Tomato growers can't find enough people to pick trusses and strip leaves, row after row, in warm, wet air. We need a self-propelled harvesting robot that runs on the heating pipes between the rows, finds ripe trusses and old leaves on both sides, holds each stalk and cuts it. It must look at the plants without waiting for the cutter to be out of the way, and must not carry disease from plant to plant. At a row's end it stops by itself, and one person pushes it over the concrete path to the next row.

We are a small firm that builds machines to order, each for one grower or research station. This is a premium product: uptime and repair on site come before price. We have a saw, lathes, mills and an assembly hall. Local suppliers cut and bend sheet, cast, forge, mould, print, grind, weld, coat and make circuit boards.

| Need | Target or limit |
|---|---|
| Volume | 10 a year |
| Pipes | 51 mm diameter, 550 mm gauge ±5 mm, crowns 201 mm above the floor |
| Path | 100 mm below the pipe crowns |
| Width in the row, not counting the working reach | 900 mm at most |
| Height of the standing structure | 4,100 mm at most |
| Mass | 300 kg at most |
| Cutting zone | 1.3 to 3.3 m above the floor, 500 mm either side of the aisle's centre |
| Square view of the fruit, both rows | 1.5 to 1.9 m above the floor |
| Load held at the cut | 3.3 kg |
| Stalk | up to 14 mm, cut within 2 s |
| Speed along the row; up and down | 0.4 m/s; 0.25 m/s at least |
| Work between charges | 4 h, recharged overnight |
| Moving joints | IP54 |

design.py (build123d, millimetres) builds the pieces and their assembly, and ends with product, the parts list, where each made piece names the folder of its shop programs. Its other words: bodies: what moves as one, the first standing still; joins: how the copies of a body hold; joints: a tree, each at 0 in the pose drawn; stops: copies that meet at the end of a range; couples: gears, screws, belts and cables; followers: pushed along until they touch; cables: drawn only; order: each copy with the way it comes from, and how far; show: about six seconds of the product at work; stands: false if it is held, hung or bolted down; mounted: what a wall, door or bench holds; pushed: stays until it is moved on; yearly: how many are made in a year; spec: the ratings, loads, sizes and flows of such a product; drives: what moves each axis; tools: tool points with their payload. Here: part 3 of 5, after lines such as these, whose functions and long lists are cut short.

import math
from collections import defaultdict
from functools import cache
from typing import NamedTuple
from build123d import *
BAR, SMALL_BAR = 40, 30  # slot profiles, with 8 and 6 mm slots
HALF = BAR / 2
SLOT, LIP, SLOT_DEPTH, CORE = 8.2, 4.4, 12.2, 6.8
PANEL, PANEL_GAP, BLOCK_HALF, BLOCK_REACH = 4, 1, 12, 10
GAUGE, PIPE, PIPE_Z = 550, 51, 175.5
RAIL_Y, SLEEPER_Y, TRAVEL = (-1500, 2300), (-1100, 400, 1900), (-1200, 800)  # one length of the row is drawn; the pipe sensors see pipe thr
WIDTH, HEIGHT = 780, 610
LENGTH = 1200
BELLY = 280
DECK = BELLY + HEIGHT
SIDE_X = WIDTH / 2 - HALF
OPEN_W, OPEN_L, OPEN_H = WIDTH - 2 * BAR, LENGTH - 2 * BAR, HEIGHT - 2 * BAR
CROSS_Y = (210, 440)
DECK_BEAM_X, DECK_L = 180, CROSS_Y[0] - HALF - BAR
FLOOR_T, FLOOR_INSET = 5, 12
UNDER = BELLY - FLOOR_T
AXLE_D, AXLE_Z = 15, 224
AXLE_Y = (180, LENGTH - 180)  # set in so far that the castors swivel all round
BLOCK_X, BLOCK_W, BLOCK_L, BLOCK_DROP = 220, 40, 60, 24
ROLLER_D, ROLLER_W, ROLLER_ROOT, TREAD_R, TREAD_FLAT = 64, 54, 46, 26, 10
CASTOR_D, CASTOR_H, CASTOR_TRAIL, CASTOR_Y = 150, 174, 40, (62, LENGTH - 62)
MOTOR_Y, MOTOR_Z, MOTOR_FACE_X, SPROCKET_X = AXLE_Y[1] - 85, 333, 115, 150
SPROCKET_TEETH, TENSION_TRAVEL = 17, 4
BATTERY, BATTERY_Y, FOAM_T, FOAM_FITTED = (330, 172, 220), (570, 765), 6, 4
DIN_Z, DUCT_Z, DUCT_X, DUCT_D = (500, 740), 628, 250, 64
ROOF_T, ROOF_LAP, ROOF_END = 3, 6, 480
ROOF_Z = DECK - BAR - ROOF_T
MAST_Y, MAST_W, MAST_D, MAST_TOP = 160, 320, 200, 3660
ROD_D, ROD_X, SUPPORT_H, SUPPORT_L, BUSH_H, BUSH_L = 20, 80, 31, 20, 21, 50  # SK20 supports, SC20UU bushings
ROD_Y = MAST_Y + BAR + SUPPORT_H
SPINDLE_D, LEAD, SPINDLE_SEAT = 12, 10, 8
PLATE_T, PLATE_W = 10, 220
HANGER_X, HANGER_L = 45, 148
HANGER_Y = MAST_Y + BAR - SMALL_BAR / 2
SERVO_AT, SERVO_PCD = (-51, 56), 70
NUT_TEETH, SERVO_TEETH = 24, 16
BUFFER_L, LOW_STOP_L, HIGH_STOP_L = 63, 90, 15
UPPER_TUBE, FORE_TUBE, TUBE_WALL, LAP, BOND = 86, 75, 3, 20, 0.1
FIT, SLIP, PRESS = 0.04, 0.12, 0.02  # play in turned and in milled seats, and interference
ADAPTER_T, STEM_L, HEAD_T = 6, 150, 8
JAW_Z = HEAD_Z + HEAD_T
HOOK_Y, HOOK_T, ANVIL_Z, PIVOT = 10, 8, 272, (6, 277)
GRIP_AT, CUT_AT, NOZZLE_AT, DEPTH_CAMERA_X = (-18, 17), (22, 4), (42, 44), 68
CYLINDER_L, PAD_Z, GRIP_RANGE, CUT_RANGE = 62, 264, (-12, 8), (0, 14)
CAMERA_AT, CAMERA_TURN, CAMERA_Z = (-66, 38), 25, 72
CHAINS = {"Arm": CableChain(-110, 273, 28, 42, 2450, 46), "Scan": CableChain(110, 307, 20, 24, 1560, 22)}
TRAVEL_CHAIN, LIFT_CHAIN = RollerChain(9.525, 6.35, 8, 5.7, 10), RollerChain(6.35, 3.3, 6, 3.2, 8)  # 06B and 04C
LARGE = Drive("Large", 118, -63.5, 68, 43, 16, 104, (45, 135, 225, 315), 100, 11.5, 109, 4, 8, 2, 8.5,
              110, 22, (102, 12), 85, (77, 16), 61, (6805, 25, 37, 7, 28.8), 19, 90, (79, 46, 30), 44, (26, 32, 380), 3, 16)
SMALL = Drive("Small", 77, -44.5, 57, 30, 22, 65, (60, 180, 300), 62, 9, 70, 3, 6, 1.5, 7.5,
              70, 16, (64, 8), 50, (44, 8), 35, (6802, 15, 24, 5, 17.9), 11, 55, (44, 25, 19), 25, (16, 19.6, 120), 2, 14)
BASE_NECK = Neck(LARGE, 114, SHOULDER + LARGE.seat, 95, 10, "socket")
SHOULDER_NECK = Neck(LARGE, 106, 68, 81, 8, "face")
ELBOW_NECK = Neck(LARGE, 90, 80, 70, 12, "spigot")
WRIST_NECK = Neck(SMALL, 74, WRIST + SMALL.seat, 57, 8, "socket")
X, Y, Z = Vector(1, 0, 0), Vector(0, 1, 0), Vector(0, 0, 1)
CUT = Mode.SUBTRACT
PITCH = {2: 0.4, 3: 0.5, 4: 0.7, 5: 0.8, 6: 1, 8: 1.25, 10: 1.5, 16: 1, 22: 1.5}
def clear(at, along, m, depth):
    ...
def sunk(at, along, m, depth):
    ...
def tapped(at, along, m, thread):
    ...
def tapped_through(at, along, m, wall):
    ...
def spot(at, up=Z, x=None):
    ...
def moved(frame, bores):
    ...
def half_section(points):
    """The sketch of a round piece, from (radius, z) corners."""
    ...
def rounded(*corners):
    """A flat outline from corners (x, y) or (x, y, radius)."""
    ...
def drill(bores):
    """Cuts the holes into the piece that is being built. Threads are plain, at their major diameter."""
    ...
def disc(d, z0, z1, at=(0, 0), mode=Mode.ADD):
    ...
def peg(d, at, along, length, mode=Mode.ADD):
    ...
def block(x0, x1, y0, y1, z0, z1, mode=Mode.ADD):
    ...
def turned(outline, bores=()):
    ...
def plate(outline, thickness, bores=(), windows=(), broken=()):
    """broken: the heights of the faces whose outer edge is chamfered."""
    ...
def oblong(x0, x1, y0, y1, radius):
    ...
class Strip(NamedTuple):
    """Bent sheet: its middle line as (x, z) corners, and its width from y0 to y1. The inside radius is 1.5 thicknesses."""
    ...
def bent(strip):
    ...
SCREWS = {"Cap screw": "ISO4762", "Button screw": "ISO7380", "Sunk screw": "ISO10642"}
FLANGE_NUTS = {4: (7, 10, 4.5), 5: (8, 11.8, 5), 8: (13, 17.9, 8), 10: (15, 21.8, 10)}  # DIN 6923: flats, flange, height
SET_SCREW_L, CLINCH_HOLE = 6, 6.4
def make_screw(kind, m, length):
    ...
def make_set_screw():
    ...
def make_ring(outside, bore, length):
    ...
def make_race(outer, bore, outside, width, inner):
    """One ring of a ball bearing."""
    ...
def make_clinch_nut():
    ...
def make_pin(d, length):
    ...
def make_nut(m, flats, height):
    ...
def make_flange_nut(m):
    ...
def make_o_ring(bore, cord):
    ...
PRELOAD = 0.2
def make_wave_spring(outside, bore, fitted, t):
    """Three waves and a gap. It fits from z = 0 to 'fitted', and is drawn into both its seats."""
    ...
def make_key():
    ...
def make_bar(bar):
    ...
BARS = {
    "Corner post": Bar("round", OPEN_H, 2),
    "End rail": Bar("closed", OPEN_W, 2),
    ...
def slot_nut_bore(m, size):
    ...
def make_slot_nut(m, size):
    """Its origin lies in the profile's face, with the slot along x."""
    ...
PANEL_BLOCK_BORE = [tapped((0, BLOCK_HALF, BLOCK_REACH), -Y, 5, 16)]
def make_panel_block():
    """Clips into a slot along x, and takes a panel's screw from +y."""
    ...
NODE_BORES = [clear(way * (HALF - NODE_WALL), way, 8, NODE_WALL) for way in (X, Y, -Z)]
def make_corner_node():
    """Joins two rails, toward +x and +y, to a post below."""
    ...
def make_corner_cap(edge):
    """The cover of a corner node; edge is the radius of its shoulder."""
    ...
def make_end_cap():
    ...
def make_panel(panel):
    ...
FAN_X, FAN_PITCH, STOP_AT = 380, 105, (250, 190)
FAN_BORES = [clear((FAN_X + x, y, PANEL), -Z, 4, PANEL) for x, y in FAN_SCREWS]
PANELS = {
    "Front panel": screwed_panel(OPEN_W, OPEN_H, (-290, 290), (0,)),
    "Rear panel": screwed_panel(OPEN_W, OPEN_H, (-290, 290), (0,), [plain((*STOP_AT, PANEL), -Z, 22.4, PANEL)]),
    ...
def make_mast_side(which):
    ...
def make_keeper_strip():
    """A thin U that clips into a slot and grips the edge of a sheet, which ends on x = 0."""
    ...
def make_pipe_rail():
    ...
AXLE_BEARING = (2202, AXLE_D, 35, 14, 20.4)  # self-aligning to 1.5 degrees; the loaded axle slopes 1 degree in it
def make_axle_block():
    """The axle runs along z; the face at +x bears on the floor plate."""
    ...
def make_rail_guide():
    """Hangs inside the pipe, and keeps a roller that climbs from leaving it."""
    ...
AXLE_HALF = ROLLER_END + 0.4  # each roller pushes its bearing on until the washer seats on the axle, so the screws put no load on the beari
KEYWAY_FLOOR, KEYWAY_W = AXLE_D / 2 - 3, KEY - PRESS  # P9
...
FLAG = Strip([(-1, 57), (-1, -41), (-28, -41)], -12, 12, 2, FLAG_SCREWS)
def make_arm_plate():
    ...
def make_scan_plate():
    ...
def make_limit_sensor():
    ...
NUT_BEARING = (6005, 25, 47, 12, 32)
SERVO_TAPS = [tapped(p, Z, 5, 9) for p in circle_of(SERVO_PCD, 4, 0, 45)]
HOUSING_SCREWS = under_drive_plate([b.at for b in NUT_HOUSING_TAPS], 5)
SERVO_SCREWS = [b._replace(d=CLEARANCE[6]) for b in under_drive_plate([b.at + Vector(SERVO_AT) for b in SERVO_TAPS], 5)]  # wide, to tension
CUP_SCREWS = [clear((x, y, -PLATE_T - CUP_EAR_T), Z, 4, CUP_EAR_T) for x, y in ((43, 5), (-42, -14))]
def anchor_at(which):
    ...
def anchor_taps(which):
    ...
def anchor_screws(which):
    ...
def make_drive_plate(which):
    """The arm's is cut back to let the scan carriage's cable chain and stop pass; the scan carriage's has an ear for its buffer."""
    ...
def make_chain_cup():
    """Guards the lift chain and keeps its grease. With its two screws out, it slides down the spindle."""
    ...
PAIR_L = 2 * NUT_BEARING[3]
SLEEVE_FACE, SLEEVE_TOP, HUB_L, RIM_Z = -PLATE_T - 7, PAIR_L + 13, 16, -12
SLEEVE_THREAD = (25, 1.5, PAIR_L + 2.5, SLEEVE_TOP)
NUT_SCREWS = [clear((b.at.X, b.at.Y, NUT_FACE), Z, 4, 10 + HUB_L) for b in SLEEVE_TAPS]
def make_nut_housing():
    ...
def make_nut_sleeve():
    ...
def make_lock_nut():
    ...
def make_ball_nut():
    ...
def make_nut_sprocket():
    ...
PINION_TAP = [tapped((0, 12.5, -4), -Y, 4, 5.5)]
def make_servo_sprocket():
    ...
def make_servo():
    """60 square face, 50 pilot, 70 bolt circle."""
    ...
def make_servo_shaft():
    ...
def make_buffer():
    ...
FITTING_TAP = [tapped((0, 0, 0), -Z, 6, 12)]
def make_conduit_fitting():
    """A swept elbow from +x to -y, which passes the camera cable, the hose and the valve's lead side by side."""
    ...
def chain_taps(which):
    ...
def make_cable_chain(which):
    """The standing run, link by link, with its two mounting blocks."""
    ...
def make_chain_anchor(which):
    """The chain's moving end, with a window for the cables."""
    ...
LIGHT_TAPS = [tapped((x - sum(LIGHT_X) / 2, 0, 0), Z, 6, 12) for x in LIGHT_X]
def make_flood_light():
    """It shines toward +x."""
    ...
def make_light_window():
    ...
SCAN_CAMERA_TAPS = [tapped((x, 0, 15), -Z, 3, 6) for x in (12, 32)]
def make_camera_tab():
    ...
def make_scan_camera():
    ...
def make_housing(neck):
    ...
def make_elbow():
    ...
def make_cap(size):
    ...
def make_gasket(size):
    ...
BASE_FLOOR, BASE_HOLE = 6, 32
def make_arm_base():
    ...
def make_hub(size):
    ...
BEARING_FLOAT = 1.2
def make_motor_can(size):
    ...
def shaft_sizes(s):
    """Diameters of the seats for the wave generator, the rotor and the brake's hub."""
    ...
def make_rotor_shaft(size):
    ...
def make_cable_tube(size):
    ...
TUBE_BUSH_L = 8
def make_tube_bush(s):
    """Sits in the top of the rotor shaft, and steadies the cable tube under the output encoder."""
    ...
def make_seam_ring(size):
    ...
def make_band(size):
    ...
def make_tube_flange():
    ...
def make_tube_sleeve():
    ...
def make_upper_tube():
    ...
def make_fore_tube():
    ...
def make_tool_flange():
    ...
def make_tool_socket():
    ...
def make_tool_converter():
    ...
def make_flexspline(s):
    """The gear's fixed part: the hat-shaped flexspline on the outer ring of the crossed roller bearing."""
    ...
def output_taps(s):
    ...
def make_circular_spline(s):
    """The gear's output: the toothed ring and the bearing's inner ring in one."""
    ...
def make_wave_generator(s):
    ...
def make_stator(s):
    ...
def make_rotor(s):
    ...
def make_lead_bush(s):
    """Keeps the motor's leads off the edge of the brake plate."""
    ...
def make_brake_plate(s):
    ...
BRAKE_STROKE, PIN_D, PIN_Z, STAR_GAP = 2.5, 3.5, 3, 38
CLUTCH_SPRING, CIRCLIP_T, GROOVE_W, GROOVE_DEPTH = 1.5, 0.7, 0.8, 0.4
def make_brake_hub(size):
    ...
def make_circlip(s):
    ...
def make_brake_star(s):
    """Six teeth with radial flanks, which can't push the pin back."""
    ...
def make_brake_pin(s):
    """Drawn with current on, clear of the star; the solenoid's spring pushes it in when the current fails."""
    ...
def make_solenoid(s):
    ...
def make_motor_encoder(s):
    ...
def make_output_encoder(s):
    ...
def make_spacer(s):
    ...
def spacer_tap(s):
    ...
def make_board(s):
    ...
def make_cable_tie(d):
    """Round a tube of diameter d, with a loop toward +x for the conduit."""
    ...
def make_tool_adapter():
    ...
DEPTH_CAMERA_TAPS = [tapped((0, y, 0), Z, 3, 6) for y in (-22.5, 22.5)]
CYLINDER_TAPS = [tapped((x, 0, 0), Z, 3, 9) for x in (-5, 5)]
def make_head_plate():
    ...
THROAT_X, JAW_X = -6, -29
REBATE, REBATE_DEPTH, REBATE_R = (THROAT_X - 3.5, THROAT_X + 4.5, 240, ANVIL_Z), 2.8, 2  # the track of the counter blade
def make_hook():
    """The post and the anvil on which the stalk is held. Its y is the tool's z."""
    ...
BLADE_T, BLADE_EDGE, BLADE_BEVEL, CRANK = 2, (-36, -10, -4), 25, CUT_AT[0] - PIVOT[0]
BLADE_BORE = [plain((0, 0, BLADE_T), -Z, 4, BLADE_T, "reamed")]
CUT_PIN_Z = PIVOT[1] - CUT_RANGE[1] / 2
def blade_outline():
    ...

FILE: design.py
def make_blade():
    """Its origin is the pivot. The flat face, z = 0, runs along the anvil."""
    tip, heel, edge = BLADE_EDGE
    with BuildPart() as blade:
        extrude(blade_outline(), BLADE_T, dir=Z)
        with BuildSketch(Plane.YZ.offset(tip - 1)):
            Polygon((edge, 0), (edge + BLADE_T / math.tan(math.radians(BLADE_BEVEL)), BLADE_T), (edge, BLADE_T), align=None)
        extrude(amount=heel - tip + 1, mode=CUT)
        drill(BLADE_BORE)
    return blade.part


def make_shoulder_screw():
    with BuildPart() as screw:
        revolve(half_section([(0, -7), (1.5, -7), (1.5, 0), (1.98, 0), (1.98, BLADE_T + 0.1), (3.5, BLADE_T + 0.1), (3.5, 5), (0, 5)]), Axis.Z)
        with BuildSketch(Plane.XY.offset(5)):
            RegularPolygon(1, 6, major_radius=False)
        extrude(amount=-2, mode=CUT)
    return screw.part


CYLINDER_ROOM = (30, 56)


def make_cylinder_case():
    return turned([(0, 0), (8, 0), (8, CYLINDER_L - 10), (6.5, CYLINDER_L - 8), (6.5, CYLINDER_L), (3.03, CYLINDER_L), (3.03, CYLINDER_ROOM[1]),
                   (5.03, CYLINDER_ROOM[1]), (5.03, CYLINDER_ROOM[0]), (0, CYLINDER_ROOM[0])], CYLINDER_TAPS)


HOLDER_T, PAD_THICK = 6, 3
HOLDER_Z = PAD_Z - PAD_THICK - HOLDER_T


def make_grip_rod():
    z, end = CYLINDER_ROOM[0] - GRIP_RANGE[0], HOLDER_Z - JAW_Z
    return turned([(0, z), (5, z), (5, z + 6), (3, z + 6), (3, end), (1.5, end), (1.5, end + 5), (0, end + 5)])


def make_cut_rod():
    z, eye = CYLINDER_ROOM[0], CUT_PIN_Z - JAW_Z
    with BuildPart() as rod:
        disc(10, z, CYLINDER_ROOM[1] - CUT_RANGE[1])
        disc(6, z, eye + 4)
        peg(3, (0, -3, eye), Y, 6, CUT)
    return rod.part


# The blade shears the stalk against a hardened counter blade beside the pad. The holder and the counter blade fork the post, which keeps the two edges apart
COUNTER_T, COUNTER_X, COUNTER_EDGE, PRONG_X = 2.5, (-25, -11), HOLDER_T + PAD_THICK - 0.7, THROAT_X + 3.5
HOLDER_Y = (HOOK_Y + REBATE_DEPTH - 0.1, HOOK_Y + HOOK_T + 3.5)
HOLDER_BORES = [tapped_through((*GRIP_AT, 0), Z, 3, HOLDER_T)] + [tapped_through((x, HOLDER_Y[0], HOLDER_T / 2), Y, 3, HOLDER_Y[1] - HOLDER_Y[0]) for x in COUNTER_X]
COUNTER_SCREWS = [sunk((x, HOLDER_T / 2, COUNTER_T), -Z, 3, COUNTER_T) for x in COUNTER_X]


def make_pad_holder():
    (near, far), end, prong = HOLDER_Y, THROAT_X - 0.3, HOOK_Y + HOOK_T + 0.2
    return plate(rounded((JAW_X, near, 1), (end, near), (end, prong), (PRONG_X, prong, 1), (PRONG_X, far, 1), (JAW_X, far, 1)), HOLDER_T, HOLDER_BORES)


def make_pad():
    return plate(oblong(JAW_X, THROAT_X - 2, *HOLDER_Y, 1), PAD_THICK)


def counter_outline(stock=0):
    """Its y is the tool's z, from the holder's underside. The square edge stands just under the pad's face."""
    edge, end = COUNTER_EDGE + stock, THROAT_X - 0.5
    return rounded((JAW_X - 1, -2, 1), (PRONG_X, -2, 1), (PRONG_X, HOLDER_T, 1), (end, HOLDER_T), (end, edge), (JAW_X - 1, edge))


def make_counter_blade():
    return plate(counter_outline(), COUNTER_T, COUNTER_SCREWS)


def make_depth_camera():
    with BuildPart() as camera:
        with BuildSketch():
            SlotOverall(90, 25, rotation=90)
        extrude(amount=25)
        for y, d in ((-32, 8), (-17, 9), (4, 11), (33, 9)):
            disc(d, 23, 25, (0, y), CUT)
        drill(DEPTH_CAMERA_TAPS)
    return camera.part


VALVE_TAP = [tapped((0, 0, 0), -Z, 10, 12)]
BEADS, BEAD_L = 6, 11


def make_spray_valve():
    with BuildPart() as valve:
        extrude(oblong(-14, 14, -14, 14, 4), 26, dir=-Z)
        disc(16, -54, -26)
        Hole(2.5)
        drill(VALVE_TAP)
    return valve.part


def make_jointed_hose():
    beads = [p for k in range(BEADS) for p in ((7, k * BEAD_L), (9.5, k * BEAD_L + 3), (9.5, k * BEAD_L + 8))]
    return turned([(2.5, -HEAD_T - 9), (5, -HEAD_T - 9), (5, 0), *beads, (7, BEADS * BEAD_L), (2.5, BEADS * BEAD_L)])


def make_nozzle():
    return turned([(2.5, 0), (9, 0), (9, 8), (5.5, 22), (1, 22)])


CAMERA_TAP = [tapped((0, 0, 0), -Z, 6, 9)]
SHELF_SCREWS = [clear((-HALF - 3, 0, CAMERA_Z + z), X, 5, 3) for z in (20, 42)]
SHELF_CAMERA_SCREW = [clear((*CAMERA_AT, CAMERA_Z + 3), -Z, 6, 3)]
CAMERA_SHELF = Strip([(-HALF - 1.5, CAMERA_Z + 52), (-HALF - 1.5, CAMERA_Z + 1.5), (-88, CAMERA_Z + 1.5)], -12, 52, 3, SHELF_SCREWS + SHELF_CAMERA_SCREW)


def make_wrist_camera():
    """It hangs toward -z from its tripod face, and looks toward -x."""
    with BuildPart() as camera:
        block(-28, 28, -30, 30, -63, 0)
        fillet(camera.edges().filter_by(Axis.X), 5)
        for d, x, length in ((52, 28, 10), (60, 38, 10), (64, 48, 24), (60, 72, 4), (66, 76, 16)):
            peg(d, (-x, 0, -33.5), -X, length)
        peg(56, (-92, 0, -33.5), X, 6, CUT)
        for y in (-15, 0, 15):
            peg(7, (28, y, -14), X, 1.5)
        block(27, 28, -20, 20, -52, -26, CUT)
        disc(11, -68, -63, (-18, 0))
        disc(20, -77, -68, (-18, 0))
        for s in (-1, 1):
            peg(5, (12, s * 30, -33.5), Y * s, 1)
        drill(CAMERA_TAP)
    return camera.part


# ---------------------------------------------------------------- the list of pieces

# Screws go in with medium thread locker, which also seals those of the arm's caps and seams
makers, pieces = {}, {}
ALU, PROFILE, SHEET_ALU, STEEL, CAST = "aluminium 6061-T6", "aluminium 6063-T6", "aluminium 5052-H32", "mild steel S235", "aluminium A356"
GREY, BLUE, BLACK, WHITE, ANODISED = "#67605a paint", "#8db4b4 paint", "black plastic", "white plastic", "#1e1e20 aluminium"


def made(name, material, finish, make, *sizes, **words):
    makers[name] = cache(lambda: make(*sizes))
    pieces[name] = {"folder": name.lower().replace(" ", "_"), "material": material, "finish": finish, **words}


def bought(name, what, finish, grams, make, *sizes, **words):
    makers[name] = cache(lambda: make(*sizes))
    pieces[name] = {"bought": what, **({"finish": finish} if finish else {}), **({"grams": grams} if grams else {}), **words}


def female(bores):
    return [{"male": False, "d": b.m, "pitch": PITCH[b.m], "from": list(b.at), "to": list(b.at + b.along * b.thread)} for b in bores]


def male(m, z0, z1):
    return [{"male": True, "d": m, "pitch": PITCH[m], "from": [0, 0, z0], "to": [0, 0, z1]}]


def bearing_rings(number, bore, outside, width, inner, what=None, grams=(None, None)):
    for ring, weight in zip(("outer", "inner"), grams):
        bought(f"Bearing {number} {ring} ring", what or f"BEARING {number}", what and "steel", weight, make_race, ring == "outer", bore, outside, width, inner)


for name, bar in BARS.items():
    made(name, PROFILE, "aluminium", make_bar, bar)
for name, panel in PANELS.items():
    made(name, "acrylic", WHITE, make_panel, panel)
for which, chain in CHAINS.items():
    size = f"cable chain {chain.link} x {chain.width}"
    made(f"{which} chain cover", "acrylic", WHITE, make_mast_side, which)
    made(f"{which} drive plate", ALU, ANODISED, make_drive_plate, which)
    bought(f"{which} cable chain", f"{size}, standing run", BLACK, round(0.6 * chain.link * chain.width), make_cable_chain, which, threads=female(chain_taps(which)))
    bought(f"{which} chain anchor", f"end bracket with strain relief for {size}", BLACK, chain.width, make_chain_anchor, which, threads=female(anchor_taps(which)))
    bought(f"{which} cable entry", f"slit sealing rubber grommet for a {ENTRY_D} hole and {len(ENTRY_CABLES[which])} cables", "black rubber", 8, make_grommet, ENTRY_D, ROOF_T, 0, entry_holes(which))
for name, guard in GUARDS.items():
    made(name, "PA12", BLACK, make_guard, guard)
for which in KEY_X:
    made(f"{which} axle", "hardened shaft steel", "chrome", make_axle, which)
made("Floor plate", STEEL, "black paint", make_floor_plate)
made("Axle block", ALU, ANODISED, make_axle_block)
made("Rail guide", ALU, ANODISED, make_rail_guide)
made("Roller", "steel C45", "zinc steel", make_roller)
made("Floating roller", "steel C45", "zinc steel", make_roller, TREAD_FLAT)
made("Motor bracket", STEEL, "black paint", bent, MOTOR_BRACKET)
made("Battery tray", SHEET_ALU, "aluminium", make_battery_tray)
made("Battery strap", SHEET_ALU, "aluminium", bent, STRAP)
made("Battery pad", "foam", "black rubber", make_battery_pad)
made("Hood", SHEET_ALU, "aluminium", bent, HOOD)
made("Bulkhead", SHEET_ALU, "aluminium", bent, BULKHEAD)
made("Roof", SHEET_ALU, "aluminium", make_roof)
made("Stereo plate", SHEET_ALU, ANODISED, make_stereo_plate)
made("Pendant stand", STEEL, "black paint", bent, STAND)
made("Mast pad", ALU, "aluminium", make_mast_pad)
made("Guide rod", "hardened shaft steel", "chrome", make_guide_rod)
made("Slide shoe", "acetal (POM)", WHITE, make_slide_shoe)
made("Scan stop", ALU, "aluminium", make_scan_stop)
made("Spindle seat", "stainless steel 303", "stainless steel", make_spindle_seat)
made("Arm carriage plate", ALU, "aluminium", make_arm_plate)
made("Scan carriage plate", ALU, "aluminium", make_scan_plate)
made("Switch flag", STEEL, "black paint", bent, FLAG)
made("Chain cup", "PA12", BLACK, make_chain_cup)
made("Nut housing", ALU, ANODISED, make_nut_housing)
made("Nut sleeve", "stainless steel 303", "stainless steel", make_nut_sleeve, threads=[{"male": True, "d": SLEEVE_THREAD[0], "pitch": SLEEVE_THREAD[1], "from": [0, 0, SLEEVE_THREAD[3]], "to": [0, 0, SLEEVE_THREAD[2]]}])
made("Camera tab", SHEET_ALU, ANODISED, make_camera_tab)
made("Arm base", ALU, "aluminium", make_arm_base)
for name, neck in (("Base", BASE_NECK), ("Shoulder", SHOULDER_NECK), ("Elbow", ELBOW_NECK), ("Wrist", WRIST_NECK)):
    made(f"{name} housing", CAST, GREY, make_housing, neck)
made("Forearm elbow", CAST, GREY, make_elbow)
made("Tube flange", ALU, "aluminium", make_tube_flange)
made("Upper arm tube", ALU, "aluminium", make_upper_tube)
made("Forearm tube", ALU, "aluminium", make_fore_tube)
made("Tube sleeve", ALU, "aluminium", make_tube_sleeve)
made("Tool flange", ALU, "aluminium", make_tool_flange)
made("Tool adapter", ALU, "aluminium", make_tool_adapter)
made("Head plate", ALU, ANODISED, make_head_plate)
made("Hook", ALU, ANODISED, make_hook)
made("Blade", "stainless steel 420", "blackened steel", make_blade)
made("Counter blade", "stainless steel 420", "blackened steel", make_counter_blade)
made("Pad holder", ALU, ANODISED, make_pad_holder)
made("Pad", "silicone", "#2a6fd0 plastic", make_pad)
made("Camera shelf", SHEET_ALU, "aluminium", bent, CAMERA_SHELF)

for s, gear_size, gear_grams, motor, motor_grams in ((LARGE, 25, (620, 560, 150), "500 W, 1.6 Nm", (560, 150)), (SMALL, 14, (220, 150, 40), "100 W, 0.32 Nm", (115, 30))):
    n, gear, motor = s.name, f"strain wave reducer, hat type, size {gear_size}, 100:1, with crossed roller bearing", f"frameless brushless motor {s.stator[0]} x {s.stator[2]}, 48 V, {motor}"
    made(f"{n} cap", "PA12", BLUE, make_cap, s)
    made(f"{n} gasket", "rubber EPDM", "#a9c4c4 rubber", make_gasket, s)
    made(f"{n} hub", ALU, "aluminium", make_hub, s)
    made(f"{n} motor can", ALU, "aluminium", make_motor_can, s)
    made(f"{n} rotor shaft", "steel C45", "blackened steel", make_rotor_shaft, s)
    made(f"{n} cable tube", "stainless steel 304", "stainless steel", make_cable_tube, s)
    made(f"{n} brake plate", "stainless steel 304", "stainless steel", make_brake_plate, s)
    made(f"{n} brake star", "stainless steel 304", "stainless steel", make_brake_star, s)
    made(f"{n} brake hub", "steel C45", "blackened steel", make_brake_hub, s)
    made(f"{n} seam ring", "acetal (POM)", BLACK, make_seam_ring, s)
    made(f"{n} band", "rubber EPDM", "#a8a39b rubber", make_band, s)
    made(f"{n} driver board", "FR4", "green plastic", make_board, s)
    bought(f"{n} flexspline", gear, "steel", gear_grams[0], make_flexspline, s)
    bought(f"{n} circular spline", gear, "steel", gear_grams[1], make_circular_spline, s, threads=female(output_taps(s)))
    bought(f"{n} wave generator", gear, "steel", gear_grams[2], make_wave_generator, s)
    bought(f"{n} stator", motor, "copper", motor_grams[0], make_stator, s)
    bought(f"{n} rotor", motor, "blackened steel", motor_grams[1], make_rotor, s)
    solenoid = f"brake solenoid 48 V 2 W with sprung, hardened {PIN_D} pin, for a {s.star} star"
    bought(f"{n} brake solenoid", solenoid, "zinc steel", 5, make_solenoid, s)
    bought(f"{n} brake pin", solenoid, "steel", 1.1, make_brake_pin, s)
    (sleeve, flange, newtons), race = s.clutch, s.bearing[2]
    bought(f"{n} clutch spring", f"nested wave spring that clips on a {sleeve} shaft, {flange:g} across, {newtons} N at {CLUTCH_SPRING}", "stainless steel", round(flange / 30, 1), make_wave_spring, flange, sleeve - PRELOAD, CLUTCH_SPRING, 0.8, flexible=True)
    bought(f"{n} circlip", f"light spring clip (circlip) for a {sleeve} shaft, {CIRCLIP_T} thick", "blackened steel", round(flange / 30, 1), make_circlip, s, flexible=True)
    bought(f"{n} bearing spring", f"bearing preload wave spring for a {race} bore, {2 * race} N at {BEARING_FLOAT}", "stainless steel", round(race / 60, 1), make_wave_spring, race - 0.5, race - 5, BEARING_FLOAT, 0.3, flexible=True)
    bought(f"{n} tube bush", f"plain bearing bush {s.tube} x {s.hollow} x {TUBE_BUSH_L}, PTFE lined", "bronze", round(s.tube / 5, 1), make_tube_bush, s)
    bought(f"{n} motor encoder", f"magnetic encoder ring, bore {shaft_sizes(s)[2]}", "dark grey plastic", s.star / 3, make_motor_encoder, s)
    bought(f"{n} output encoder", f"magnetic encoder ring, bore {s.tube}", "dark grey plastic", s.star / 12, make_output_encoder, s)
    bought(f"{n} lead bush", f"nylon cable bush for a {s.bush} hole", BLACK, 0.2, make_lead_bush, s)
    bought(f"{n} spacer", f"hexagon spacer M3 x {s.spacer}, male and female", "brass", 2, make_spacer, s, threads=female(spacer_tap(s)) + male(3, 0, -s.plate_t - 5))
    bought(f"{n} output seal", f"ORING {s.groove:g}x{s.cord:g}", None, None, make_o_ring, s.groove, s.cord)
    bearing_rings(*s.bearing)
bearing_rings(*AXLE_BEARING, "self-aligning ball bearing 2202-2RS, 15 x 35 x 14", (45, 15))
bearing_rings(*NUT_BEARING)

for name, unit in UNITS.items():
    bought(name, unit.what, unit.finish, unit.grams, make_unit, unit, threads=female(unit.taps))
for name, module in MODULES.items():
    bought(name, module.what + ", with rail clip", module.finish, module.grams, make_module, module)
CASTOR, GEARMOTOR = f"swivel castor {CASTOR_D} with M8 stem, swivel lock and wheel brake", "geared DC motor 24 V 250 W, 15:1, with encoder and spring brake"
BALL_SCREW, SERVO = "ball screw 12 x 10, black chromed, with machined ends and two flanged, wipered nuts", "servo motor 24 V 400 W, 1.27 Nm, with absolute encoder and spring brake"
PENDANT_UNIT, LIGHT_UNIT, MAINS = "teach pendant, 12 inch touch panel 24 V", "LED flood light 24 V 30 W", "mains inlet and coupler IEC 60309, 230 V 16 A"
CYLINDER, HOSE = "electric cylinder 24 V 8 W with bus driver, self-locking screw and guided rod", "jointed hose with nozzle, M10"
ROD_WATTS = 1.2  # what its gears and self-locking screw leave of the 8 W
GRIP_UNIT, CUT_UNIT = f"{CYLINDER}, 100 N, 20 stroke", f"{CYLINDER}, 150 N, {CUT_RANGE[1]} stroke"
bought("Pipe rail", "greenhouse pipe rail, 51 on a 550 gauge", "#9a5a2c paint", 30000, make_pipe_rail)
bought("Corner node", "three-way corner connector for 40 profile, R40", "aluminium", 45, make_corner_node)
bought("Flat corner cap", "cover cap for corner connector R40, flat", "#c9c4b8 plastic", 9, make_corner_cap, 5)
bought("Round corner cap", "cover cap for corner connector R40, spherical", "#c9c4b8 plastic", 7, make_corner_cap, 39)
bought("End cap", "end cap for 40 profile", BLACK, 5, make_end_cap)
bought("Panel block", "panel block with clip foot for slot 8, M5", BLACK, 12, make_panel_block, threads=female(PANEL_BLOCK_BORE))
bought("Keeper strip", "clip strip that holds a 6 mm sheet in slot 8", "light grey plastic", 85, make_keeper_strip)
bought("Slot magnet", "switching magnet with clamp screw for slot 8", BLACK, 9, make_slot_nut, 4, BAR)
bought("Clinch nut", "CLINCH M5", None, None, make_clinch_nut)
bought("Shoe sleeve", f"knurled compression limiter for M8 and a {LIMITER_D} hole, {LIMITER_L} long", "stainless steel", 5, make_ring, LIMITER_D + 4 * PRESS, 8.4, LIMITER_L)
bought("Earth lug", "ring terminal M5 with toothed face, for 2.5 mm2", "brass", 2, make_earth_lug)
bought("Key", "parallel key DIN 6885 A 5 x 5 x 20", "steel", 4, make_key)
bought("Axle washer", "washer 8.4 x 24 x 2, DIN 9021", "blackened steel", 6, make_ring, 24, 8.4, 2)
bought("Sprocket", "sprocket 06B, 17 teeth, bore 15, with keyway", "blackened steel", 160, make_sprocket, threads=female(SPROCKET_TAP))
bought("Set screw", f"ISO4026 M4x{SET_SCREW_L}", None, None, make_set_screw)
bought("Roller chain", "roller chain 06B, 46 links, with connecting link", "blackened steel", 180, make_roller_chain, TRAVEL_CHAIN, (SPROCKET_TEETH, SPROCKET_TEETH), CHAIN_SPAN)
bought("Gearmotor", GEARMOTOR, "black paint", 5400, make_gearmotor, threads=female(GEARMOTOR_TAPS))
bought("Gearmotor shaft", GEARMOTOR, "steel", 95, make_gearmotor_shaft)
bought("Castor head", CASTOR, "zinc steel", 120, make_castor_head, threads=male(8, 0, 15))
bought("Castor fork", CASTOR, "black paint", 420, make_castor_fork)
bought("Castor wheel", CASTOR, "#2c2824 rubber", 480, make_castor_wheel)
bought("Battery", "AGM battery 12 V 105 Ah", "dark grey plastic", 30000, make_battery)
bought("Mounting rail", "mounting rail EN 60715, 35 x 7.5", "zinc steel", 220, make_din_rail)
bought("Floor grommet", f"sealing rubber grommet for a {GLAND_D} hole and a 4 mm cable", "black rubber", 2, make_grommet, GLAND_D, FLOOR_T, 4)
bought("Lead grommet", f"sealing rubber grommet for a {GLAND_D} hole and a 7 mm cable", "black rubber", 2, make_grommet, GLAND_D, ROOF_T, 7)
bought("Edge seal", "clip-on edge seal of EPDM rubber, with a lip", "black rubber", 70, make_edge_seal)
bought("Spray pump", "spray pump 24 V 15 W, IP65, with 1 l tank and filler cap", WHITE, 1500, make_spray_pump, threads=female(PUMP_TAPS))
bought("Duct grommet", f"rubber grommet for a {DUCT_D} hole", "black rubber", 8, make_grommet, DUCT_D, BULKHEAD.t, DUCT_D - 6)
bought("Base grommet", f"sealing rubber grommet for a {BASE_HOLE} hole and a 5 mm cable", "black rubber", 6, make_grommet, BASE_HOLE, BASE_FLOOR, 5)
bought("Pipe sensor", "laser distance sensor 24 V, 50 to 600 range, IP67", BLACK, 70, make_pipe_sensor, threads=female(PIPE_SENSOR_TAPS))
bought("Filter fan", "filter fan 120 with finger guard, 24 V 4 W", BLACK, 200, make_fan, threads=female(FAN_TAPS))
bought("Stop button", "emergency stop button 22 mm, two channels", "red plastic", 35, make_stop_button, threads=male(22, 0, -20))
bought("Panel nut", "mounting nut M22 x 1.5", BLACK, 3, make_nut, 22, 28, 6, threads=female([tapped((0, 0, 0), Z, 22, 6)]))
bought("Stereo camera", "stereo camera 175 x 30 x 33, USB 5 V 2 W", BLACK, 166, make_stereo_camera, threads=female(STEREO_TAPS))
bought("Mains inlet", MAINS, "#1767c0 plastic", 130, make_inlet, threads=female(INLET_TAPS))
bought("Mains coupler", MAINS, WHITE, 90, make_mains_plug)
bought("Isolator", "battery isolator switch 24 V 200 A, 22 mm, IP67", "dark grey plastic", 60, make_isolator, threads=male(22, 0, -20))
bought("Pendant", PENDANT_UNIT, "#86a8a4 plastic", 1250, make_pendant, threads=female(PENDANT_STOP_TAP))
bought("Pendant screen", PENDANT_UNIT, "#2b3550 plastic", 220, make_pendant_screen)
bought("Pendant stop button", "emergency stop button 16 mm, two channels", "red plastic", 25, make_pendant_stop, threads=male(16, 0, -11))
bought("Rod support", "shaft support SK20 with clamp screw", "aluminium", 70, make_rod_support)
bought("Bushing", "linear ball bushing in block, SC20UU, with wipers", "aluminium", 270, make_bushing, threads=female(BUSH_TAPS))
bought("Lower stop", f"polyurethane rubber buffer sleeve 20 x 32 x {LOW_STOP_L}, 92 Shore A", "black rubber", 55, make_ring, 32, 0.97 * ROD_D, LOW_STOP_L)
bought("Upper stop", f"rubber buffer sleeve 20 x 32 x {HIGH_STOP_L}", "black rubber", 9, make_ring, 32, 0.97 * ROD_D, HIGH_STOP_L)
bought("Buffer", f"hollow polyurethane rubber buffer 25 x {BUFFER_L}, 92 Shore A, with steel foot", "black rubber", 40, make_buffer)
bought("Spindle", BALL_SCREW, "blackened steel", 2000, make_spindle, threads=male(10, SPINDLE_Z[0], SPINDLE_ENDS[0]) + male(10, SPINDLE_Z[1], SPINDLE_ENDS[1]))
bought("Ball nut", BALL_SCREW, "steel", 150, make_ball_nut)
for m, (_, _, height) in FLANGE_NUTS.items():
    bought(f"Flange nut M{m}", f"serrated flange nut DIN 6923 M{m}", "zinc steel", round(m**3 / 75, 1), make_flange_nut, m, threads=female([tapped((0, 0, 0), Z, m, height)]))
bought("Lock nut", "self-locking shaft nut GUK, M25 x 1.5", "blackened steel", 40, make_lock_nut, threads=[{"male": False, "d": 25, "pitch": 1.5, "from": [0, 0, 0], "to": [0, 0, 10]}])
bought("Nut sprocket", "sprocket 04C, 24 teeth, bore 24, drilled for a 33 bolt circle", "blackened steel", 110, make_nut_sprocket)
bought("Servo sprocket", "sprocket 04C, 16 teeth, bore 14, with keyway", "blackened steel", 45, make_servo_sprocket, threads=female(PINION_TAP))
bought("Lift chain", "roller chain 04C, 44 links, with connecting link", "blackened steel", 40, make_roller_chain, LIFT_CHAIN, (NUT_TEETH, SERVO_TEETH), math.hypot(*SERVO_AT))
bought("Servo", SERVO, "black paint", 1700, make_servo, threads=female(SERVO_TAPS))
bought("Servo shaft", SERVO, "steel", 65, make_servo_shaft)
for name, what in (("Scan limit switch", "photoelectric limit switch 24 V, 36 range"), ("Arm limit switch", "magnetic limit switch 24 V, 30 range"),
                   ("Scan top switch", "magnetic limit switch 24 V, 30 range"), ("Gap switch", "laser distance switch 24 V, 30 to 500 range")):
    bought(name, what, "#1a86c8 plastic", 15, make_limit_sensor)
bought("Conduit fitting", "swept elbow fitting for 20 conduit", "#8a8378 plastic", 40, make_conduit_fitting, threads=female(FITTING_TAP))
bought("Flood light", LIGHT_UNIT, "#14161c paint", 420, make_flood_light, threads=female(LIGHT_TAPS))
bought("Flood light window", LIGHT_UNIT, "#2d5a8c plastic", 30, make_light_window)
bought("Scan camera", "machine vision camera with lens, 24 V 3 W", BLACK, 170, make_scan_camera, threads=female(SCAN_CAMERA_TAPS))
bought("Seam dowel", "ISO2338 3x8", None, None, make_pin, 3, 8)
bought("Tool dowel", "ISO2338 6x12", None, None, make_pin, 6, 12)
bought("Stem dowel", "ISO2338 5x12", None, None, make_pin, 5, 12)
bought("Blade pin", "ISO2338 3x10", None, None, make_pin, 3, 10)
bought("Tool converter", "potted DC converter 48 V to 24 V, 15 W, with short circuit protection", BLACK, 16, make_tool_converter)
bought("Tool socket", "sealed socket M8 with its plug, 8 pins, 24 V 0.6 A", "brass", 6, make_tool_socket, threads=male(8, 0, -8))
bought("Upper arm tie", "cable tie 4.8 x 370", BLACK, 2, make_cable_tie, UPPER_TUBE)
bought("Forearm tie", "cable tie 4.8 x 300", BLACK, 2, make_cable_tie, FORE_TUBE)
bought("Shoulder screw", "shoulder screw 4 x 2.1, M3", "stainless steel", 2, make_shoulder_screw, threads=male(3, 0, -7))
bought("Grip cylinder", GRIP_UNIT, "aluminium", 40, make_cylinder_case, threads=female(CYLINDER_TAPS))
bought("Grip rod", GRIP_UNIT, "stainless steel", 12, make_grip_rod, threads=male(3, HOLDER_Z - JAW_Z, HOLDER_Z - JAW_Z + 5))
bought("Cut cylinder", CUT_UNIT, "aluminium", 40, make_cylinder_case, threads=female(CYLINDER_TAPS))
bought("Cut rod", CUT_UNIT, "stainless steel", 18, make_cut_rod)
bought("Depth camera", "depth camera 90 x 25 x 25, USB 5 V 3 W", "#b9b4a8 paint", 72, make_depth_camera, threads=female(DEPTH_CAMERA_TAPS))
bought("Spray valve", "solenoid valve 24 V 3 W", "#4b4d50 plastic", 70, make_spray_valve, threads=female(VALVE_TAP))
bought("Jointed hose", HOSE, BLACK, 14, make_jointed_hose, threads=male(10, 0, -HEAD_T - 9))
bought("Nozzle", HOSE, "#c4d82e plastic", 3, make_nozzle)
bought("Wrist camera", "inspection camera with lens, 24 V 6 W", "#1b1a1a plastic", 650, make_wrist_camera, threads=female(CAMERA_TAP))

# ---------------------------------------------------------------- putting it together

places, bodies, joins, laid_bars = defaultdict(list), defaultdict(list), [], []
joints, couples, drives, stops = [], [], [], []
HERE = Location()


def vec(v):
    return [round(c, 4) for c in v]


def axis_of(frame):
    return Plane(frame).z_dir


def place(piece, frame, body):
    places[piece].append(frame)
    bodies[body].append(f"{piece}-{len(places[piece])}")
    return bodies[body][-1]


def join(a, b, how):
    joins.append([a, b, how])


class Stage:
    """Steps of assembly, in order. A stage that another one takes is built aside first."""

    def __init__(self, name, body):
        self.name, self.body, self.steps, self.slotted = name, body, [], {}

    def step(self, copies, way=None, travel=60, **words):
        self.steps.append({"put": copies, **({"from": vec(way), "travel": round(travel)} if way else {}), **words})
        return copies

    def put(self, piece, frame, way=None, travel=60, body=None, **words):
        return self.step([place(piece, frame, body or self.body)], way, travel, **words)[0]

    def unit(self, parts, way=None, travel=60):
        """Several copies in one step: (piece, frame, body)."""
        return self.step([place(*part) for part in parts], way, travel)

    def take(self, other, way=None, travel=60):
        self.step([other], way, travel)
        self.slotted = {}
        return other

    def screw(self, kind, length, frame, bores, body=None, nuts=False, sunk_by=0):
        """A screw in each hole. With nuts, a slot nut goes into the profile under it."""
        ways = defaultdict(list)
        for b in moved(frame, bores):
            name = f"{kind} screw M{b.m}x{length}"
            if name not in pieces:
                bought(name, f"{SCREWS[kind + ' screw']} M{b.m}x{length}", None, None, make_screw, kind + " screw", b.m, length)
            ways[tuple(vec(-b.along))].append(place(name, spot(b.at, -b.along), body or self.body))
            if nuts:
                slot_nut(b.at + b.along * b.depth, -b.along, b.m)
        for way, copies in ways.items():
            self.step(copies, way, length + sunk_by + 2)

    def lock(self, frame, bores, behind):
        """A serrated nut on each screw, which has passed through its hole and 'behind' more."""
        holes = moved(frame, bores)
        self.unit([(f"Flange nut M{b.m}", spot(b.at + b.along * (b.depth + behind), b.along), self.body) for b in holes], holes[0].along, 20)

    def earth(self, where, length, sheet=0, nuts=False):
        self.put("Earth lug", EARTH[where], axis_of(EARTH[where]), 20)
        self.screw("Button", length, EARTH[where], EARTH_SCREW, nuts=nuts, sunk_by=15)
        if sheet:
            self.lock(EARTH[where], EARTH_SCREW, sheet)

    def set_screw(self, frame, tap, shaft_d, body):
        at = frame * spot(Y * (shaft_d / 2 + SET_SCREW_L) + Z * tap.at.Z, Y)
        self.put("Set screw", at, axis_of(at), 40, body)

    def bearing(self, number, frame, outer_body, inner_body, way, travel=60):
        return self.unit([(f"Bearing {number} outer ring", frame, outer_body), (f"Bearing {number} inner ring", frame, inner_body)], way, travel)

    def written(self, order):
        """Its steps, after the groups that it takes have been added to order."""
        steps = []
        for step in self.steps:
            other = step["put"][0]
            if isinstance(other, Stage):
                own = other.written(order)
                if len(own) > 1:
                    order.append({"group": other.name, "steps": own})
                step = {**step, "put": ["@" + other.name] if len(own) > 1 else own[0]["put"]}
            steps.append(step)
        return steps


def lay(piece, body, start, along, inner, heads=0):
    """A profile from start, with its y toward inner. heads: how many of its ends carry a screw that slides into the next profile's slot."""
    bar, frame = BARS[piece], spot(start, along, inner.cross(along))
    stage = Stage(f"{piece.lower()} {len(places[piece]) + 1}", body)
    stage.copy, stage.frame, stage.bar = stage.put(piece, frame), frame, bar
    stage.size, stage.heads = SMALL_BAR if bar.kind == "small" else BAR, heads
    laid_bars.append(stage)
    m = 6 if bar.kind == "small" else 8
    stage.screw("Button", 16 if m == 6 else 20, frame, [clear(b.at - b.along * LIP * stage.size / BAR, b.along, m, 0) for b in bar.bores[:heads]])
    return stage


def bar_under(point):
    """The profile in whose face the point lies, and how far along it."""
    for stage in laid_bars:
        x, y, z = (stage.frame.inverse() * Pos(point)).position
        if 0 < z < stage.bar.length and abs(math.hypot(x, y) - stage.size / 2) < 0.01 and min(abs(x), abs(y)) < 0.01:
            return stage, z
    raise ValueError(f"no slot at {point}")


def slide_in(piece, frame):
    """Slides a fitting into its slot from the nearer end, while the profile lies aside."""
    stage, z = bar_under(frame.position)
    copy, end = place(piece, frame, stage.body), 1 if z > stage.bar.length / 2 else -1
    if end not in stage.slotted:
        stage.slotted[end] = stage.step([], axis_of(stage.frame) * end, stage.bar.length / 2 + 30)
    stage.slotted[end].append(copy)
    return copy, stage.copy


def nut_under(point, normal, m):
    """The slot nut for a screw that enters a profile at the point, and its place."""
    stage, _ = bar_under(point)
    slot = 8 if stage.size == BAR else 6
    name = f"Slot nut {slot} M{m}"
    if name not in pieces:
        bought(name, f"slot nut M{m} for slot {slot}", "zinc steel", slot, make_slot_nut, m, stage.size, threads=female(slot_nut_bore(m, stage.size)))
    return name, spot(point, normal, axis_of(stage.frame))


def slot_nut(point, normal, m):
    slide_in(*nut_under(point, normal, m))


def block_frames(name, frame):
    """frame lies in the middle of the opening, level with the slots, with z outward."""
    panel = PANELS[name]
    for x, y in panel.screws:
        inward = -Y * math.copysign(1, y) if abs(y) == panel.h / 2 - BLOCK_REACH else -X * math.copysign(1, x)
        yield frame * spot(Vector(x, y) - inward * BLOCK_REACH, inward, Z.cross(inward))


def hang(name, frame):
    for at in block_frames(name, frame):
        join(*slide_in("Panel block", at), "clamp")


def close(stage, name, frame, fitted=None):
    """Screws a panel to its blocks; fitted adds what the panel carries."""
    at, aside = frame * Pos(0, 0, BLOCK_HALF), Stage(f"{name.lower()} {len(places[name]) + 1}", stage.body)
    aside.put(name, at)
    if fitted:
        fitted(aside, at)
    stage.take(aside, axis_of(frame), 70)
    stage.screw("Button", 16, at, PANELS[name].bores)


def hinge(name, on, moves, frame, **words):
    joints.append({"name": name, "type": "hinge", "on": on, "moves": moves, "at": vec(frame.position), "axis": vec(axis_of(frame)), **words})


def slide(name, on, moves, at, axis, limits, **words):
    joints.append({"name": name, "type": "slide", "on": on, "moves": moves, "at": vec(at), "axis": vec(axis), "range": list(limits), **words})


def corner_frame(x, y, z, up=1):
    """A corner node or post at (x, y, z) with its round side outward."""
    inward = (-X * math.copysign(1, x), Y * y[1])
    first = inward[0] if inward[0].cross(inward[1]).Z * up > 0 else inward[1]
    return spot((x, y[0], z), Z * up, first)


def ring_frame(name, rails, xs, ys, z, up, between=None):
    """Four rails and four corner nodes. rails: front, rear, left, right. between: what slides into the side rails before the rear closes."""
    stage, nodes = Stage(name, "trolley"), {}
    front, rear, *sides = rails
    rear_end = Stage(name + " rear", "trolley")
    for end, rail, y in ((stage, front, (ys[0], 1)), (rear_end, rear, (ys[1], -1))):
        end.take(rail)
        for x in xs:
            at = corner_frame(x, y, z, up)
            nodes[x, y] = end.put("Corner node", at, X * math.copysign(1, x), 30), at
            end.screw("Button", 20, at, [b for b in NODE_BORES if abs(moved(at, [b])[0].along.X) > 0.9])
    along_y = lambda at: [b for b in NODE_BORES if abs(moved(at, [b])[0].along.Y) > 0.9]
    for x, rail in zip(xs, sides):
        stage.take(rail, Y, 40)
        stage.screw("Button", 20, nodes[x, (ys[0], 1)][1], along_y(nodes[x, (ys[0], 1)][1]))
    for other, travel in between or ():
        stage.take(other, Y, travel)
    stage.take(rear_end, Y, 60)
    for x in xs:
        stage.screw("Button", 20, nodes[x, (ys[1], -1)][1], along_y(nodes[x, (ys[1], -1)][1]))
    stage.nodes = list(nodes.values())
    return stage


def finish_corners(stage, nodes, cap):
    for node, at in nodes:
        stage.screw("Button", 20, at, NODE_BORES[2:])
        join(stage.put(cap, at, axis_of(at), 45), node, "press")


def box_rails(side, z):
    ends = [lay("End rail", "trolley", (-OPEN_W / 2, y, z), X, inner) for y, inner in ((HALF, Y), (LENGTH - HALF, -Y))]
    return ends + [lay(side, "trolley", (s * SIDE_X, BAR, z), Y, -X * s) for s in (-1, 1)]


def build_axle(which, y, body):
    stage = Stage(body, body)
    frame = Pos(0, y, AXLE_Z)
    axle = stage.put(f"{which} axle", frame)
    key = lambda x: join(stage.put("Key", frame * Pos(x, 0, KEYWAY_FLOOR), Z, 20), axle, "press")
    if which == "Drive":
        key(SPROCKET_X)
        at = frame * spot(X * SPROCKET_X, X, Z)
        stage.sprocket = stage.put("Sprocket", at, X, 200)
        stage.set_screw(at, *SPROCKET_TAP, AXLE_D, body)
        stage.chain_at = spot((SPROCKET_X, y, AXLE_Z), X, Vector(0, MOTOR_Y - y, MOTOR_Z - AXLE_Z))
    for s in (-1, 1):
        at, aside = frame * spot(X * s * (BLOCK_X + BLOCK_W / 2), X * s, Z), Stage(f"{body} block {s + 1}", "trolley")
        holder = aside.put("Axle block", at)
        outer, inner = aside.bearing(AXLE_BEARING[0], at * Pos(0, 0, -AXLE_BEARING[3]), "trolley", body, X * s, 20)
        stage.take(aside, X * s, 120)
        join(outer, holder, "press")
        join(inner, axle, "press")  # a push fit on h6 shafting, with retaining compound
        key(s * KEY_X[which][1])
        stage.roller = stage.put("Roller" if s > 0 else "Floating roller", frame * spot(X * s * GAUGE / 2, X * s, Z), X * s, 70)
        stage.put("Axle washer", frame * spot(X * s * AXLE_HALF, X * s), X * s, 10)
        stage.screw("Cap", 16, frame, [clear(X * s * (AXLE_HALF + 2), -X * s, 8, 2)])
    hinge(body, "trolley", body, spot((0, y, AXLE_Z), X))
    couples.append({"follows": body, "drive": "travel", "between": [stage.roller, "Pipe rail-1"], "friction": True})  # pressed on by the robot's weight
    return stage


def build_travel(stage):
    """Axles, gearmotor, chain and castors, under and on the floor plate."""
    axles = [stage.take(build_axle(which, y, body), -Z, 100) for which, y, body in zip(KEY_X, AXLE_Y, ("front axle", "rear axle"))]
    stage.screw("Sunk", 20, HERE, BLOCK_SCREWS)
    motor, at = Stage("travel drive", "trolley"), spot((MOTOR_FACE_X, MOTOR_Y, MOTOR_Z), X, Y)
    motor.put("Motor bracket", BRACKET_AT)
    by = motor.unit([("Gearmotor", at, "trolley"), ("Gearmotor shaft", at, "travel motor")], -X, 150)
    motor.screw("Cap", 14, BRACKET_AT, BRACKET_FACE)
    sprocket = motor.put("Sprocket", at * Pos(0, 0, SPROCKET_X - MOTOR_FACE_X), X, 40, "travel motor")
    motor.set_screw(places["Sprocket"][-1], *SPROCKET_TAP, AXLE_D, "travel motor")
    stage.take(motor, Z, 120)
    stage.screw("Button", 20, BRACKET_AT, BRACKET_FOOT)
    stage.lock(BRACKET_AT, BRACKET_FOOT, FLOOR_T)
    chain = stage.put("Roller chain", axles[1].chain_at, in_place="wound")  # laid round, and closed with its connecting link
    for (name, guard), way in zip(GUARDS.items(), (-Y, Y, Z)):
        stage.put(name, GUARD_AT, way, 100)
        stage.screw("Button", 10, GUARD_AT, guard.bores)
    hinge("travel motor", "trolley", "travel motor", at)
    couples.append({"follows": "travel motor", "drive": "rear axle", "between": [sprocket, axles[1].sprocket], "belt": chain})
    slide("travel", "rail", "trolley", (0, LENGTH / 2, AXLE_Z), Y, TRAVEL, lifts_off=True)
    drives.append({"joint": "travel", "by": by, "rated": 450, "peak": 870, "speed": 480, "brake": True})  # 10.5 and 20 Nm on a rolling radius of 23
    for k, b in enumerate(CASTOR_BORES, 1):
        at = Pos(b.at) * Rot(0, 0, (165, 180, 180, 180)[k - 1])
        wheel = at * spot(CASTOR_HUB, X)
        swivel = stage.unit([("Castor head", at, "trolley"), ("Castor fork", at, f"castor {k}"), ("Castor wheel", wheel, f"castor wheel {k}")], -Z, 30)
        slot_nut(b.at + Z * FLOOR_T, -Z, 8)
        hinge(f"castor {k}", "trolley", f"castor {k}", at, slack=True, holds_by=swivel[:2])  # locked on the rails; released on the path, it swivels all round
        hinge(f"castor wheel {k}", f"castor {k}", f"castor wheel {k}", wheel)
    stage.unit([("Rail guide", at, "trolley") for at in GUIDE_AT], -Z, 30)
    stage.screw("Sunk", 20, HERE, GUIDE_SCREWS)
    stage.unit([("Pipe sensor", at, "trolley") for at in PIPE_SENSOR_AT], -Z, 30)
    stage.screw("Sunk", 12, HERE, PIPE_SENSOR_SCREWS)

def build_electrics(stage):
    for name, unit in UNITS.items():
        stage.put(name, Pos(unit.x, unit.y, BELLY), Z, 450)
        stage.screw("Button", 12, HERE, UNIT_SCREWS[name])
    stage.put("Battery tray", Pos(0, 0, BELLY), Z, 150)
    for y in BATTERY_Y:
        stage.put("Battery", Pos(0, y, BELLY), Z, 250)
        strap = Stage(f"battery strap {y}", "trolley")
        join(strap.put("Battery strap", Pos(0, y, BELLY + TRAY_T)), strap.put("Battery pad", Pos(0, y, BELLY + BATTERY[2] + FOAM_FITTED - FOAM_T), -Z, 20), "glue")
        stage.take(strap, Z, 250)
        stage.screw("Button", 10, Pos(0, y, BELLY + TRAY_T), STRAP.bores)
    hood = Stage("hood", "trolley")
    hood.put("Hood", Pos(0, 0, BELLY))
    hood.put("Spray pump", PUMP_AT, Z, 30)
    hood.screw("Button", 10, Pos(0, 0, BELLY), PUMP_SCREWS)
    stage.take(hood, Z, 280)
    stage.screw("Cap", 8, Pos(0, 0, BELLY), HOOD_FOOT)
    stage.earth("floor", 6)
    stage.earth("frame", 12, nuts=True)
    wall = Stage("switchboard", "trolley")
    sheet = wall.put("Bulkhead", BULKHEAD_AT)
    for nut in wall.unit([("Clinch nut", BULKHEAD_AT * Pos(b.at), "trolley") for b in BULKHEAD_FOOT], Z, 15):
        join(nut, sheet, "press")
    for s in (-1, 1):
        join(wall.put("Duct grommet", spot((s * DUCT_X, BULKHEAD_Y, DUCT_Z), Y), Y, 15), sheet, "press")
        join(wall.put("Edge seal", spot((s * BULKHEAD.y1, BULKHEAD_Y - BULKHEAD.t / 2, BELLY + HEIGHT / 2), Y, X * s), X * s, 20), sheet, "clamp")
    for row, z in enumerate(DIN_Z):
        at = spot((0, BULKHEAD_Y - 3, z), -Y, X)
        rail = wall.put("Mounting rail", at, -Y, 20)
        wall.screw("Button", 10, at, DIN_SCREWS)
        wall.lock(at, DIN_SCREWS, BULKHEAD.t)
        for copy in wall.unit([(name, at * Pos(m.x, 0), "trolley") for name, m in MODULES.items() if m.row == row], X, DIN_L + 40):
            join(copy, rail, "clamp")  # each snaps on and off by its own clip
    wall.earth("bulkhead", 10, BULKHEAD.t)
    stage.take(wall, Z, 620)
    stage.screw("Button", 12, HERE, BULKHEAD_SCREWS)


def build_trolley():
    stage, mid_z, top_z = Stage("trolley", "trolley"), BELLY + HEIGHT / 2, DECK - HALF
    corners = dict(xs=(-SIDE_X, SIDE_X), ys=(HALF, LENGTH - HALF))
    lower = stage.take(ring_frame("lower frame", box_rails("Bottom rail", BELLY + HALF), z=BELLY + HALF, up=-1, **corners))
    for x in corners["xs"]:
        for y in zip(corners["ys"], (1, -1)):
            inner = Plane(corner_frame(x, y, 0)).y_dir
            stage.take(lay("Corner post", "trolley", (x, y[0], BELLY + BAR), Z, inner), Z, 40)
    finish_corners(stage, lower.nodes, "Flat corner cap")
    floor = stage.put("Floor plate", Pos(0, 0, UNDER), -Z, 30)
    for grommet in stage.unit([("Floor grommet", at, "trolley") for at in FLOOR_GLANDS], Z, 15):
        join(grommet, floor, "press")
    stage.screw("Button", 16, HERE, FLOOR_SCREWS, nuts=True)
    build_travel(stage)
    build_electrics(stage)

    rails = box_rails("Top rail", top_z)
    crosses = [lay("Cross member", "trolley", (-OPEN_W / 2, y, top_z), X, Y, heads=2) for y in CROSS_Y]
    deck = [("Deck middle panel", Pos(0, BAR + DECK_L / 2, top_z))] + [("Deck side panel", Pos(s * (OPEN_W / 2 + DECK_BEAM_X + HALF) / 2, BAR + DECK_L / 2, top_z)) for s in (-1, 1)]
    hang(*deck[0])
    for s in (-1, 1):
        crosses[0].take(lay("Deck beam", "trolley", (s * DECK_BEAM_X, CROSS_Y[0] - HALF, top_z), -Y, Z, heads=1), X * s, 220)
    for panel in deck[1:]:
        hang(*panel)
    upper = ring_frame("upper frame", rails, z=top_z, up=1, between=[(cross, LENGTH - y + DECK_L) for cross, y in zip(crosses, CROSS_Y)], **corners)
    roof, at = Stage("roof", "trolley"), Pos(0, 0, ROOF_Z)
    sheet = roof.put("Roof", at)
    entries = [(f"{which} cable entry", (chain.x, chain.y)) for which, chain in CHAINS.items()] + [("Lead grommet", LEAD_AT)]
    for grommet in roof.unit([(name, at * Pos(*where, ROOF_T), "trolley") for name, where in entries], Z, 15):
        join(grommet, sheet, "press")
    roof.unit([(name, at * Pos(*INLET_AT, ROOF_T), "trolley") for name in ("Mains inlet", "Mains coupler")], Z, 20)
    roof.screw("Button", 12, at, INLET_BORES)
    roof.earth("roof", 10, ROOF_T)
    roof.put("Isolator", at * Pos(*ISOLATOR_AT, ROOF_T), Z, 40)
    roof.put("Panel nut", at * Pos(*ISOLATOR_AT, -6), -Z, 40)
    upper.take(roof, -Z, 120)
    upper.screw("Button", 12, at, ROOF_SCREWS, nuts=True)
    stage.take(upper, Z, 90)
    finish_corners(stage, upper.nodes, "Flat corner cap")
    stage.screw("Button", 16, BULKHEAD_AT, [b._replace(depth=b.depth + ROOF_T) for b in BULKHEAD_HEAD], nuts=True)

    def fan(aside, at):
        aside.put("Filter fan", at * Pos(FAN_X, 0), -axis_of(at), 30)
        aside.screw("Button", 12, at, FAN_BORES)

    def button(aside, at):
        aside.put("Stop button", at * Pos(*STOP_AT, PANEL), axis_of(at), 50)
        aside.put("Panel nut", at * Pos(*STOP_AT, -6), -axis_of(at), 50)

    walls = [("Front panel", spot((0, HALF, mid_z), -Y, X), None), ("Rear panel", spot((0, LENGTH - HALF, mid_z), Y, -X), button)]
    walls += [("Side panel", spot((s * SIDE_X, LENGTH / 2, mid_z), X * s, -Y), fan) for s in (-1, 1)]
    for name, frame, fitted in walls:
        hang(name, frame)
        close(stage, name, frame, fitted)
    for panel in deck:
        close(stage, *panel)

    stereo, at = Stage("stereo camera", "trolley"), Pos(0, HALF, DECK)
    stereo.put("Stereo plate", at)
    stereo.put("Stereo camera", at * Pos(0, 0, 3), Z, 20)
    stereo.screw("Sunk", 8, at, STEREO_SCREWS)
    stage.take(stereo, Z, 40)
    stage.screw("Button", 12, at, STEREO_PLATE_SCREWS, nuts=True)
    stand = stage.put("Pendant stand", STAND_AT, Z, 30)
    stage.screw("Button", 12, STAND_AT, STAND_FOOT, nuts=True)
    pendant = Stage("pendant", "trolley")
    case, screen = pendant.unit([(name, PENDANT_AT, "trolley") for name in ("Pendant", "Pendant screen")])
    pendant.put("Pendant stop button", PENDANT_AT * Pos(PENDANT_STOP_TAP[0].at), axis_of(PENDANT_AT), 30)
    stage.step([pendant], path=[vec(Plane(PENDANT_AT).y_dir * STUD_LIFT), vec(axis_of(PENDANT_AT) * 100)])
    join(case, screen, "glue")
    join(case, stand, "rests")
    return stage


LIFT_NEWTONS = 1000  # 1.27 Nm x 24 / 16 x 2 pi / 10 mm at 85 %


def build_carriage(name, plate_piece, plate_z, bush_z, drive_z, hanger_screws):
    """What both lifts share: a plate on four bushings, two hangers, and under them the driven ball nut."""
    body, nut_body, rotor_body = f"{name} carriage", f"{name} nut", f"{name} servo"
    stage, face = Stage(body, body), spot((0, MAST_Y + BAR + PLATE_T, plate_z), -Y, X)
    stage.put(plate_piece, face)
    stage.bushings = stage.unit([("Bushing", Pos(s * ROD_X, ROD_Y, plate_z + z), body) for z in bush_z for s in (-1, 1)], Y, 20)
    stage.screw("Sunk", 20, face, carriage_screws(bush_z))
    stage.hangers = [stage.take(lay("Hanger", body, (s * HANGER_X, HANGER_Y, drive_z), Z, Y), -Y, 20) for s in (-1, 1)]
    stage.screw("Button", 18, face, hanger_screws, nuts=True)

    drive, at = Stage(f"{name} nut drive", body), Pos(0, ROD_Y, drive_z)
    housing = drive.put("Nut housing", at)
    rings = [drive.bearing(NUT_BEARING[0], at * Pos(0, 0, z), body, nut_body, -Z, 40) for z in (NUT_BEARING[3], 0)]
    which = name.title()
    drive.put(f"{which} drive plate", at, -Z, 20)
    drive.screw("Button", 20, at, HOUSING_SCREWS)
    sleeve = drive.put("Nut sleeve", at, -Z, 60, nut_body)
    for outer, inner in rings:
        join(outer, housing, "press")
        join(inner, sleeve, "press")
    drive.put("Lock nut", at * Pos(0, 0, PAIR_L), Z, 20, nut_body)
    wheel = drive.put("Nut sprocket", at * Pos(0, 0, SLEEVE_FACE), -Z, 20, nut_body)
    nut = drive.put("Ball nut", at, -Z, 40, nut_body)  # on its transfer sleeve, from which it is screwed onto the spindle
    drive.screw("Cap", 30, at, NUT_SCREWS, nut_body)
    servo = at * Pos(*SERVO_AT)
    by = drive.unit([("Servo", servo, body), ("Servo shaft", servo, rotor_body)], Z, 80)
    drive.screw("Button", 18, at, SERVO_SCREWS)
    pinion = drive.put("Servo sprocket", servo * Pos(0, 0, SLEEVE_FACE), -Z, 40, rotor_body)
    drive.set_screw(places["Servo sprocket"][-1], *PINION_TAP, 14, rotor_body)
    chain = drive.put("Lift chain", at * spot(Z * (SLEEVE_FACE + RIM_Z), Z, Vector(SERVO_AT)), in_place="wound")  # opens at its connecting link, so the spindle stays in
    drive.put("Chain cup", at, -Z, 50)
    drive.screw("Button", 10, at, CUP_SCREWS)
    drive.put(f"{which} chain anchor", at * Pos(anchor_at(which)), Z, 50)
    drive.screw("Button", 20, at, anchor_screws(which))
    stage.take(drive, -Z, 160)

    lift = f"{name} lift"
    hinge(nut_body, body, nut_body, at)
    hinge(rotor_body, body, rotor_body, servo)
    couples.append({"follows": nut_body, "drive": lift, "ratio": 360 / LEAD, "between": [nut, "Spindle-1"], "unit": True})
    couples.append({"follows": rotor_body, "drive": nut_body, "between": [pinion, wheel], "belt": chain})
    drives.append({"joint": lift, "by": by, "rated": LIFT_NEWTONS, "peak": 2 * LIFT_NEWTONS, "speed": 300, "brake": True})
    stage.face, stage.at, stage.drive = face, at, drive
    return stage
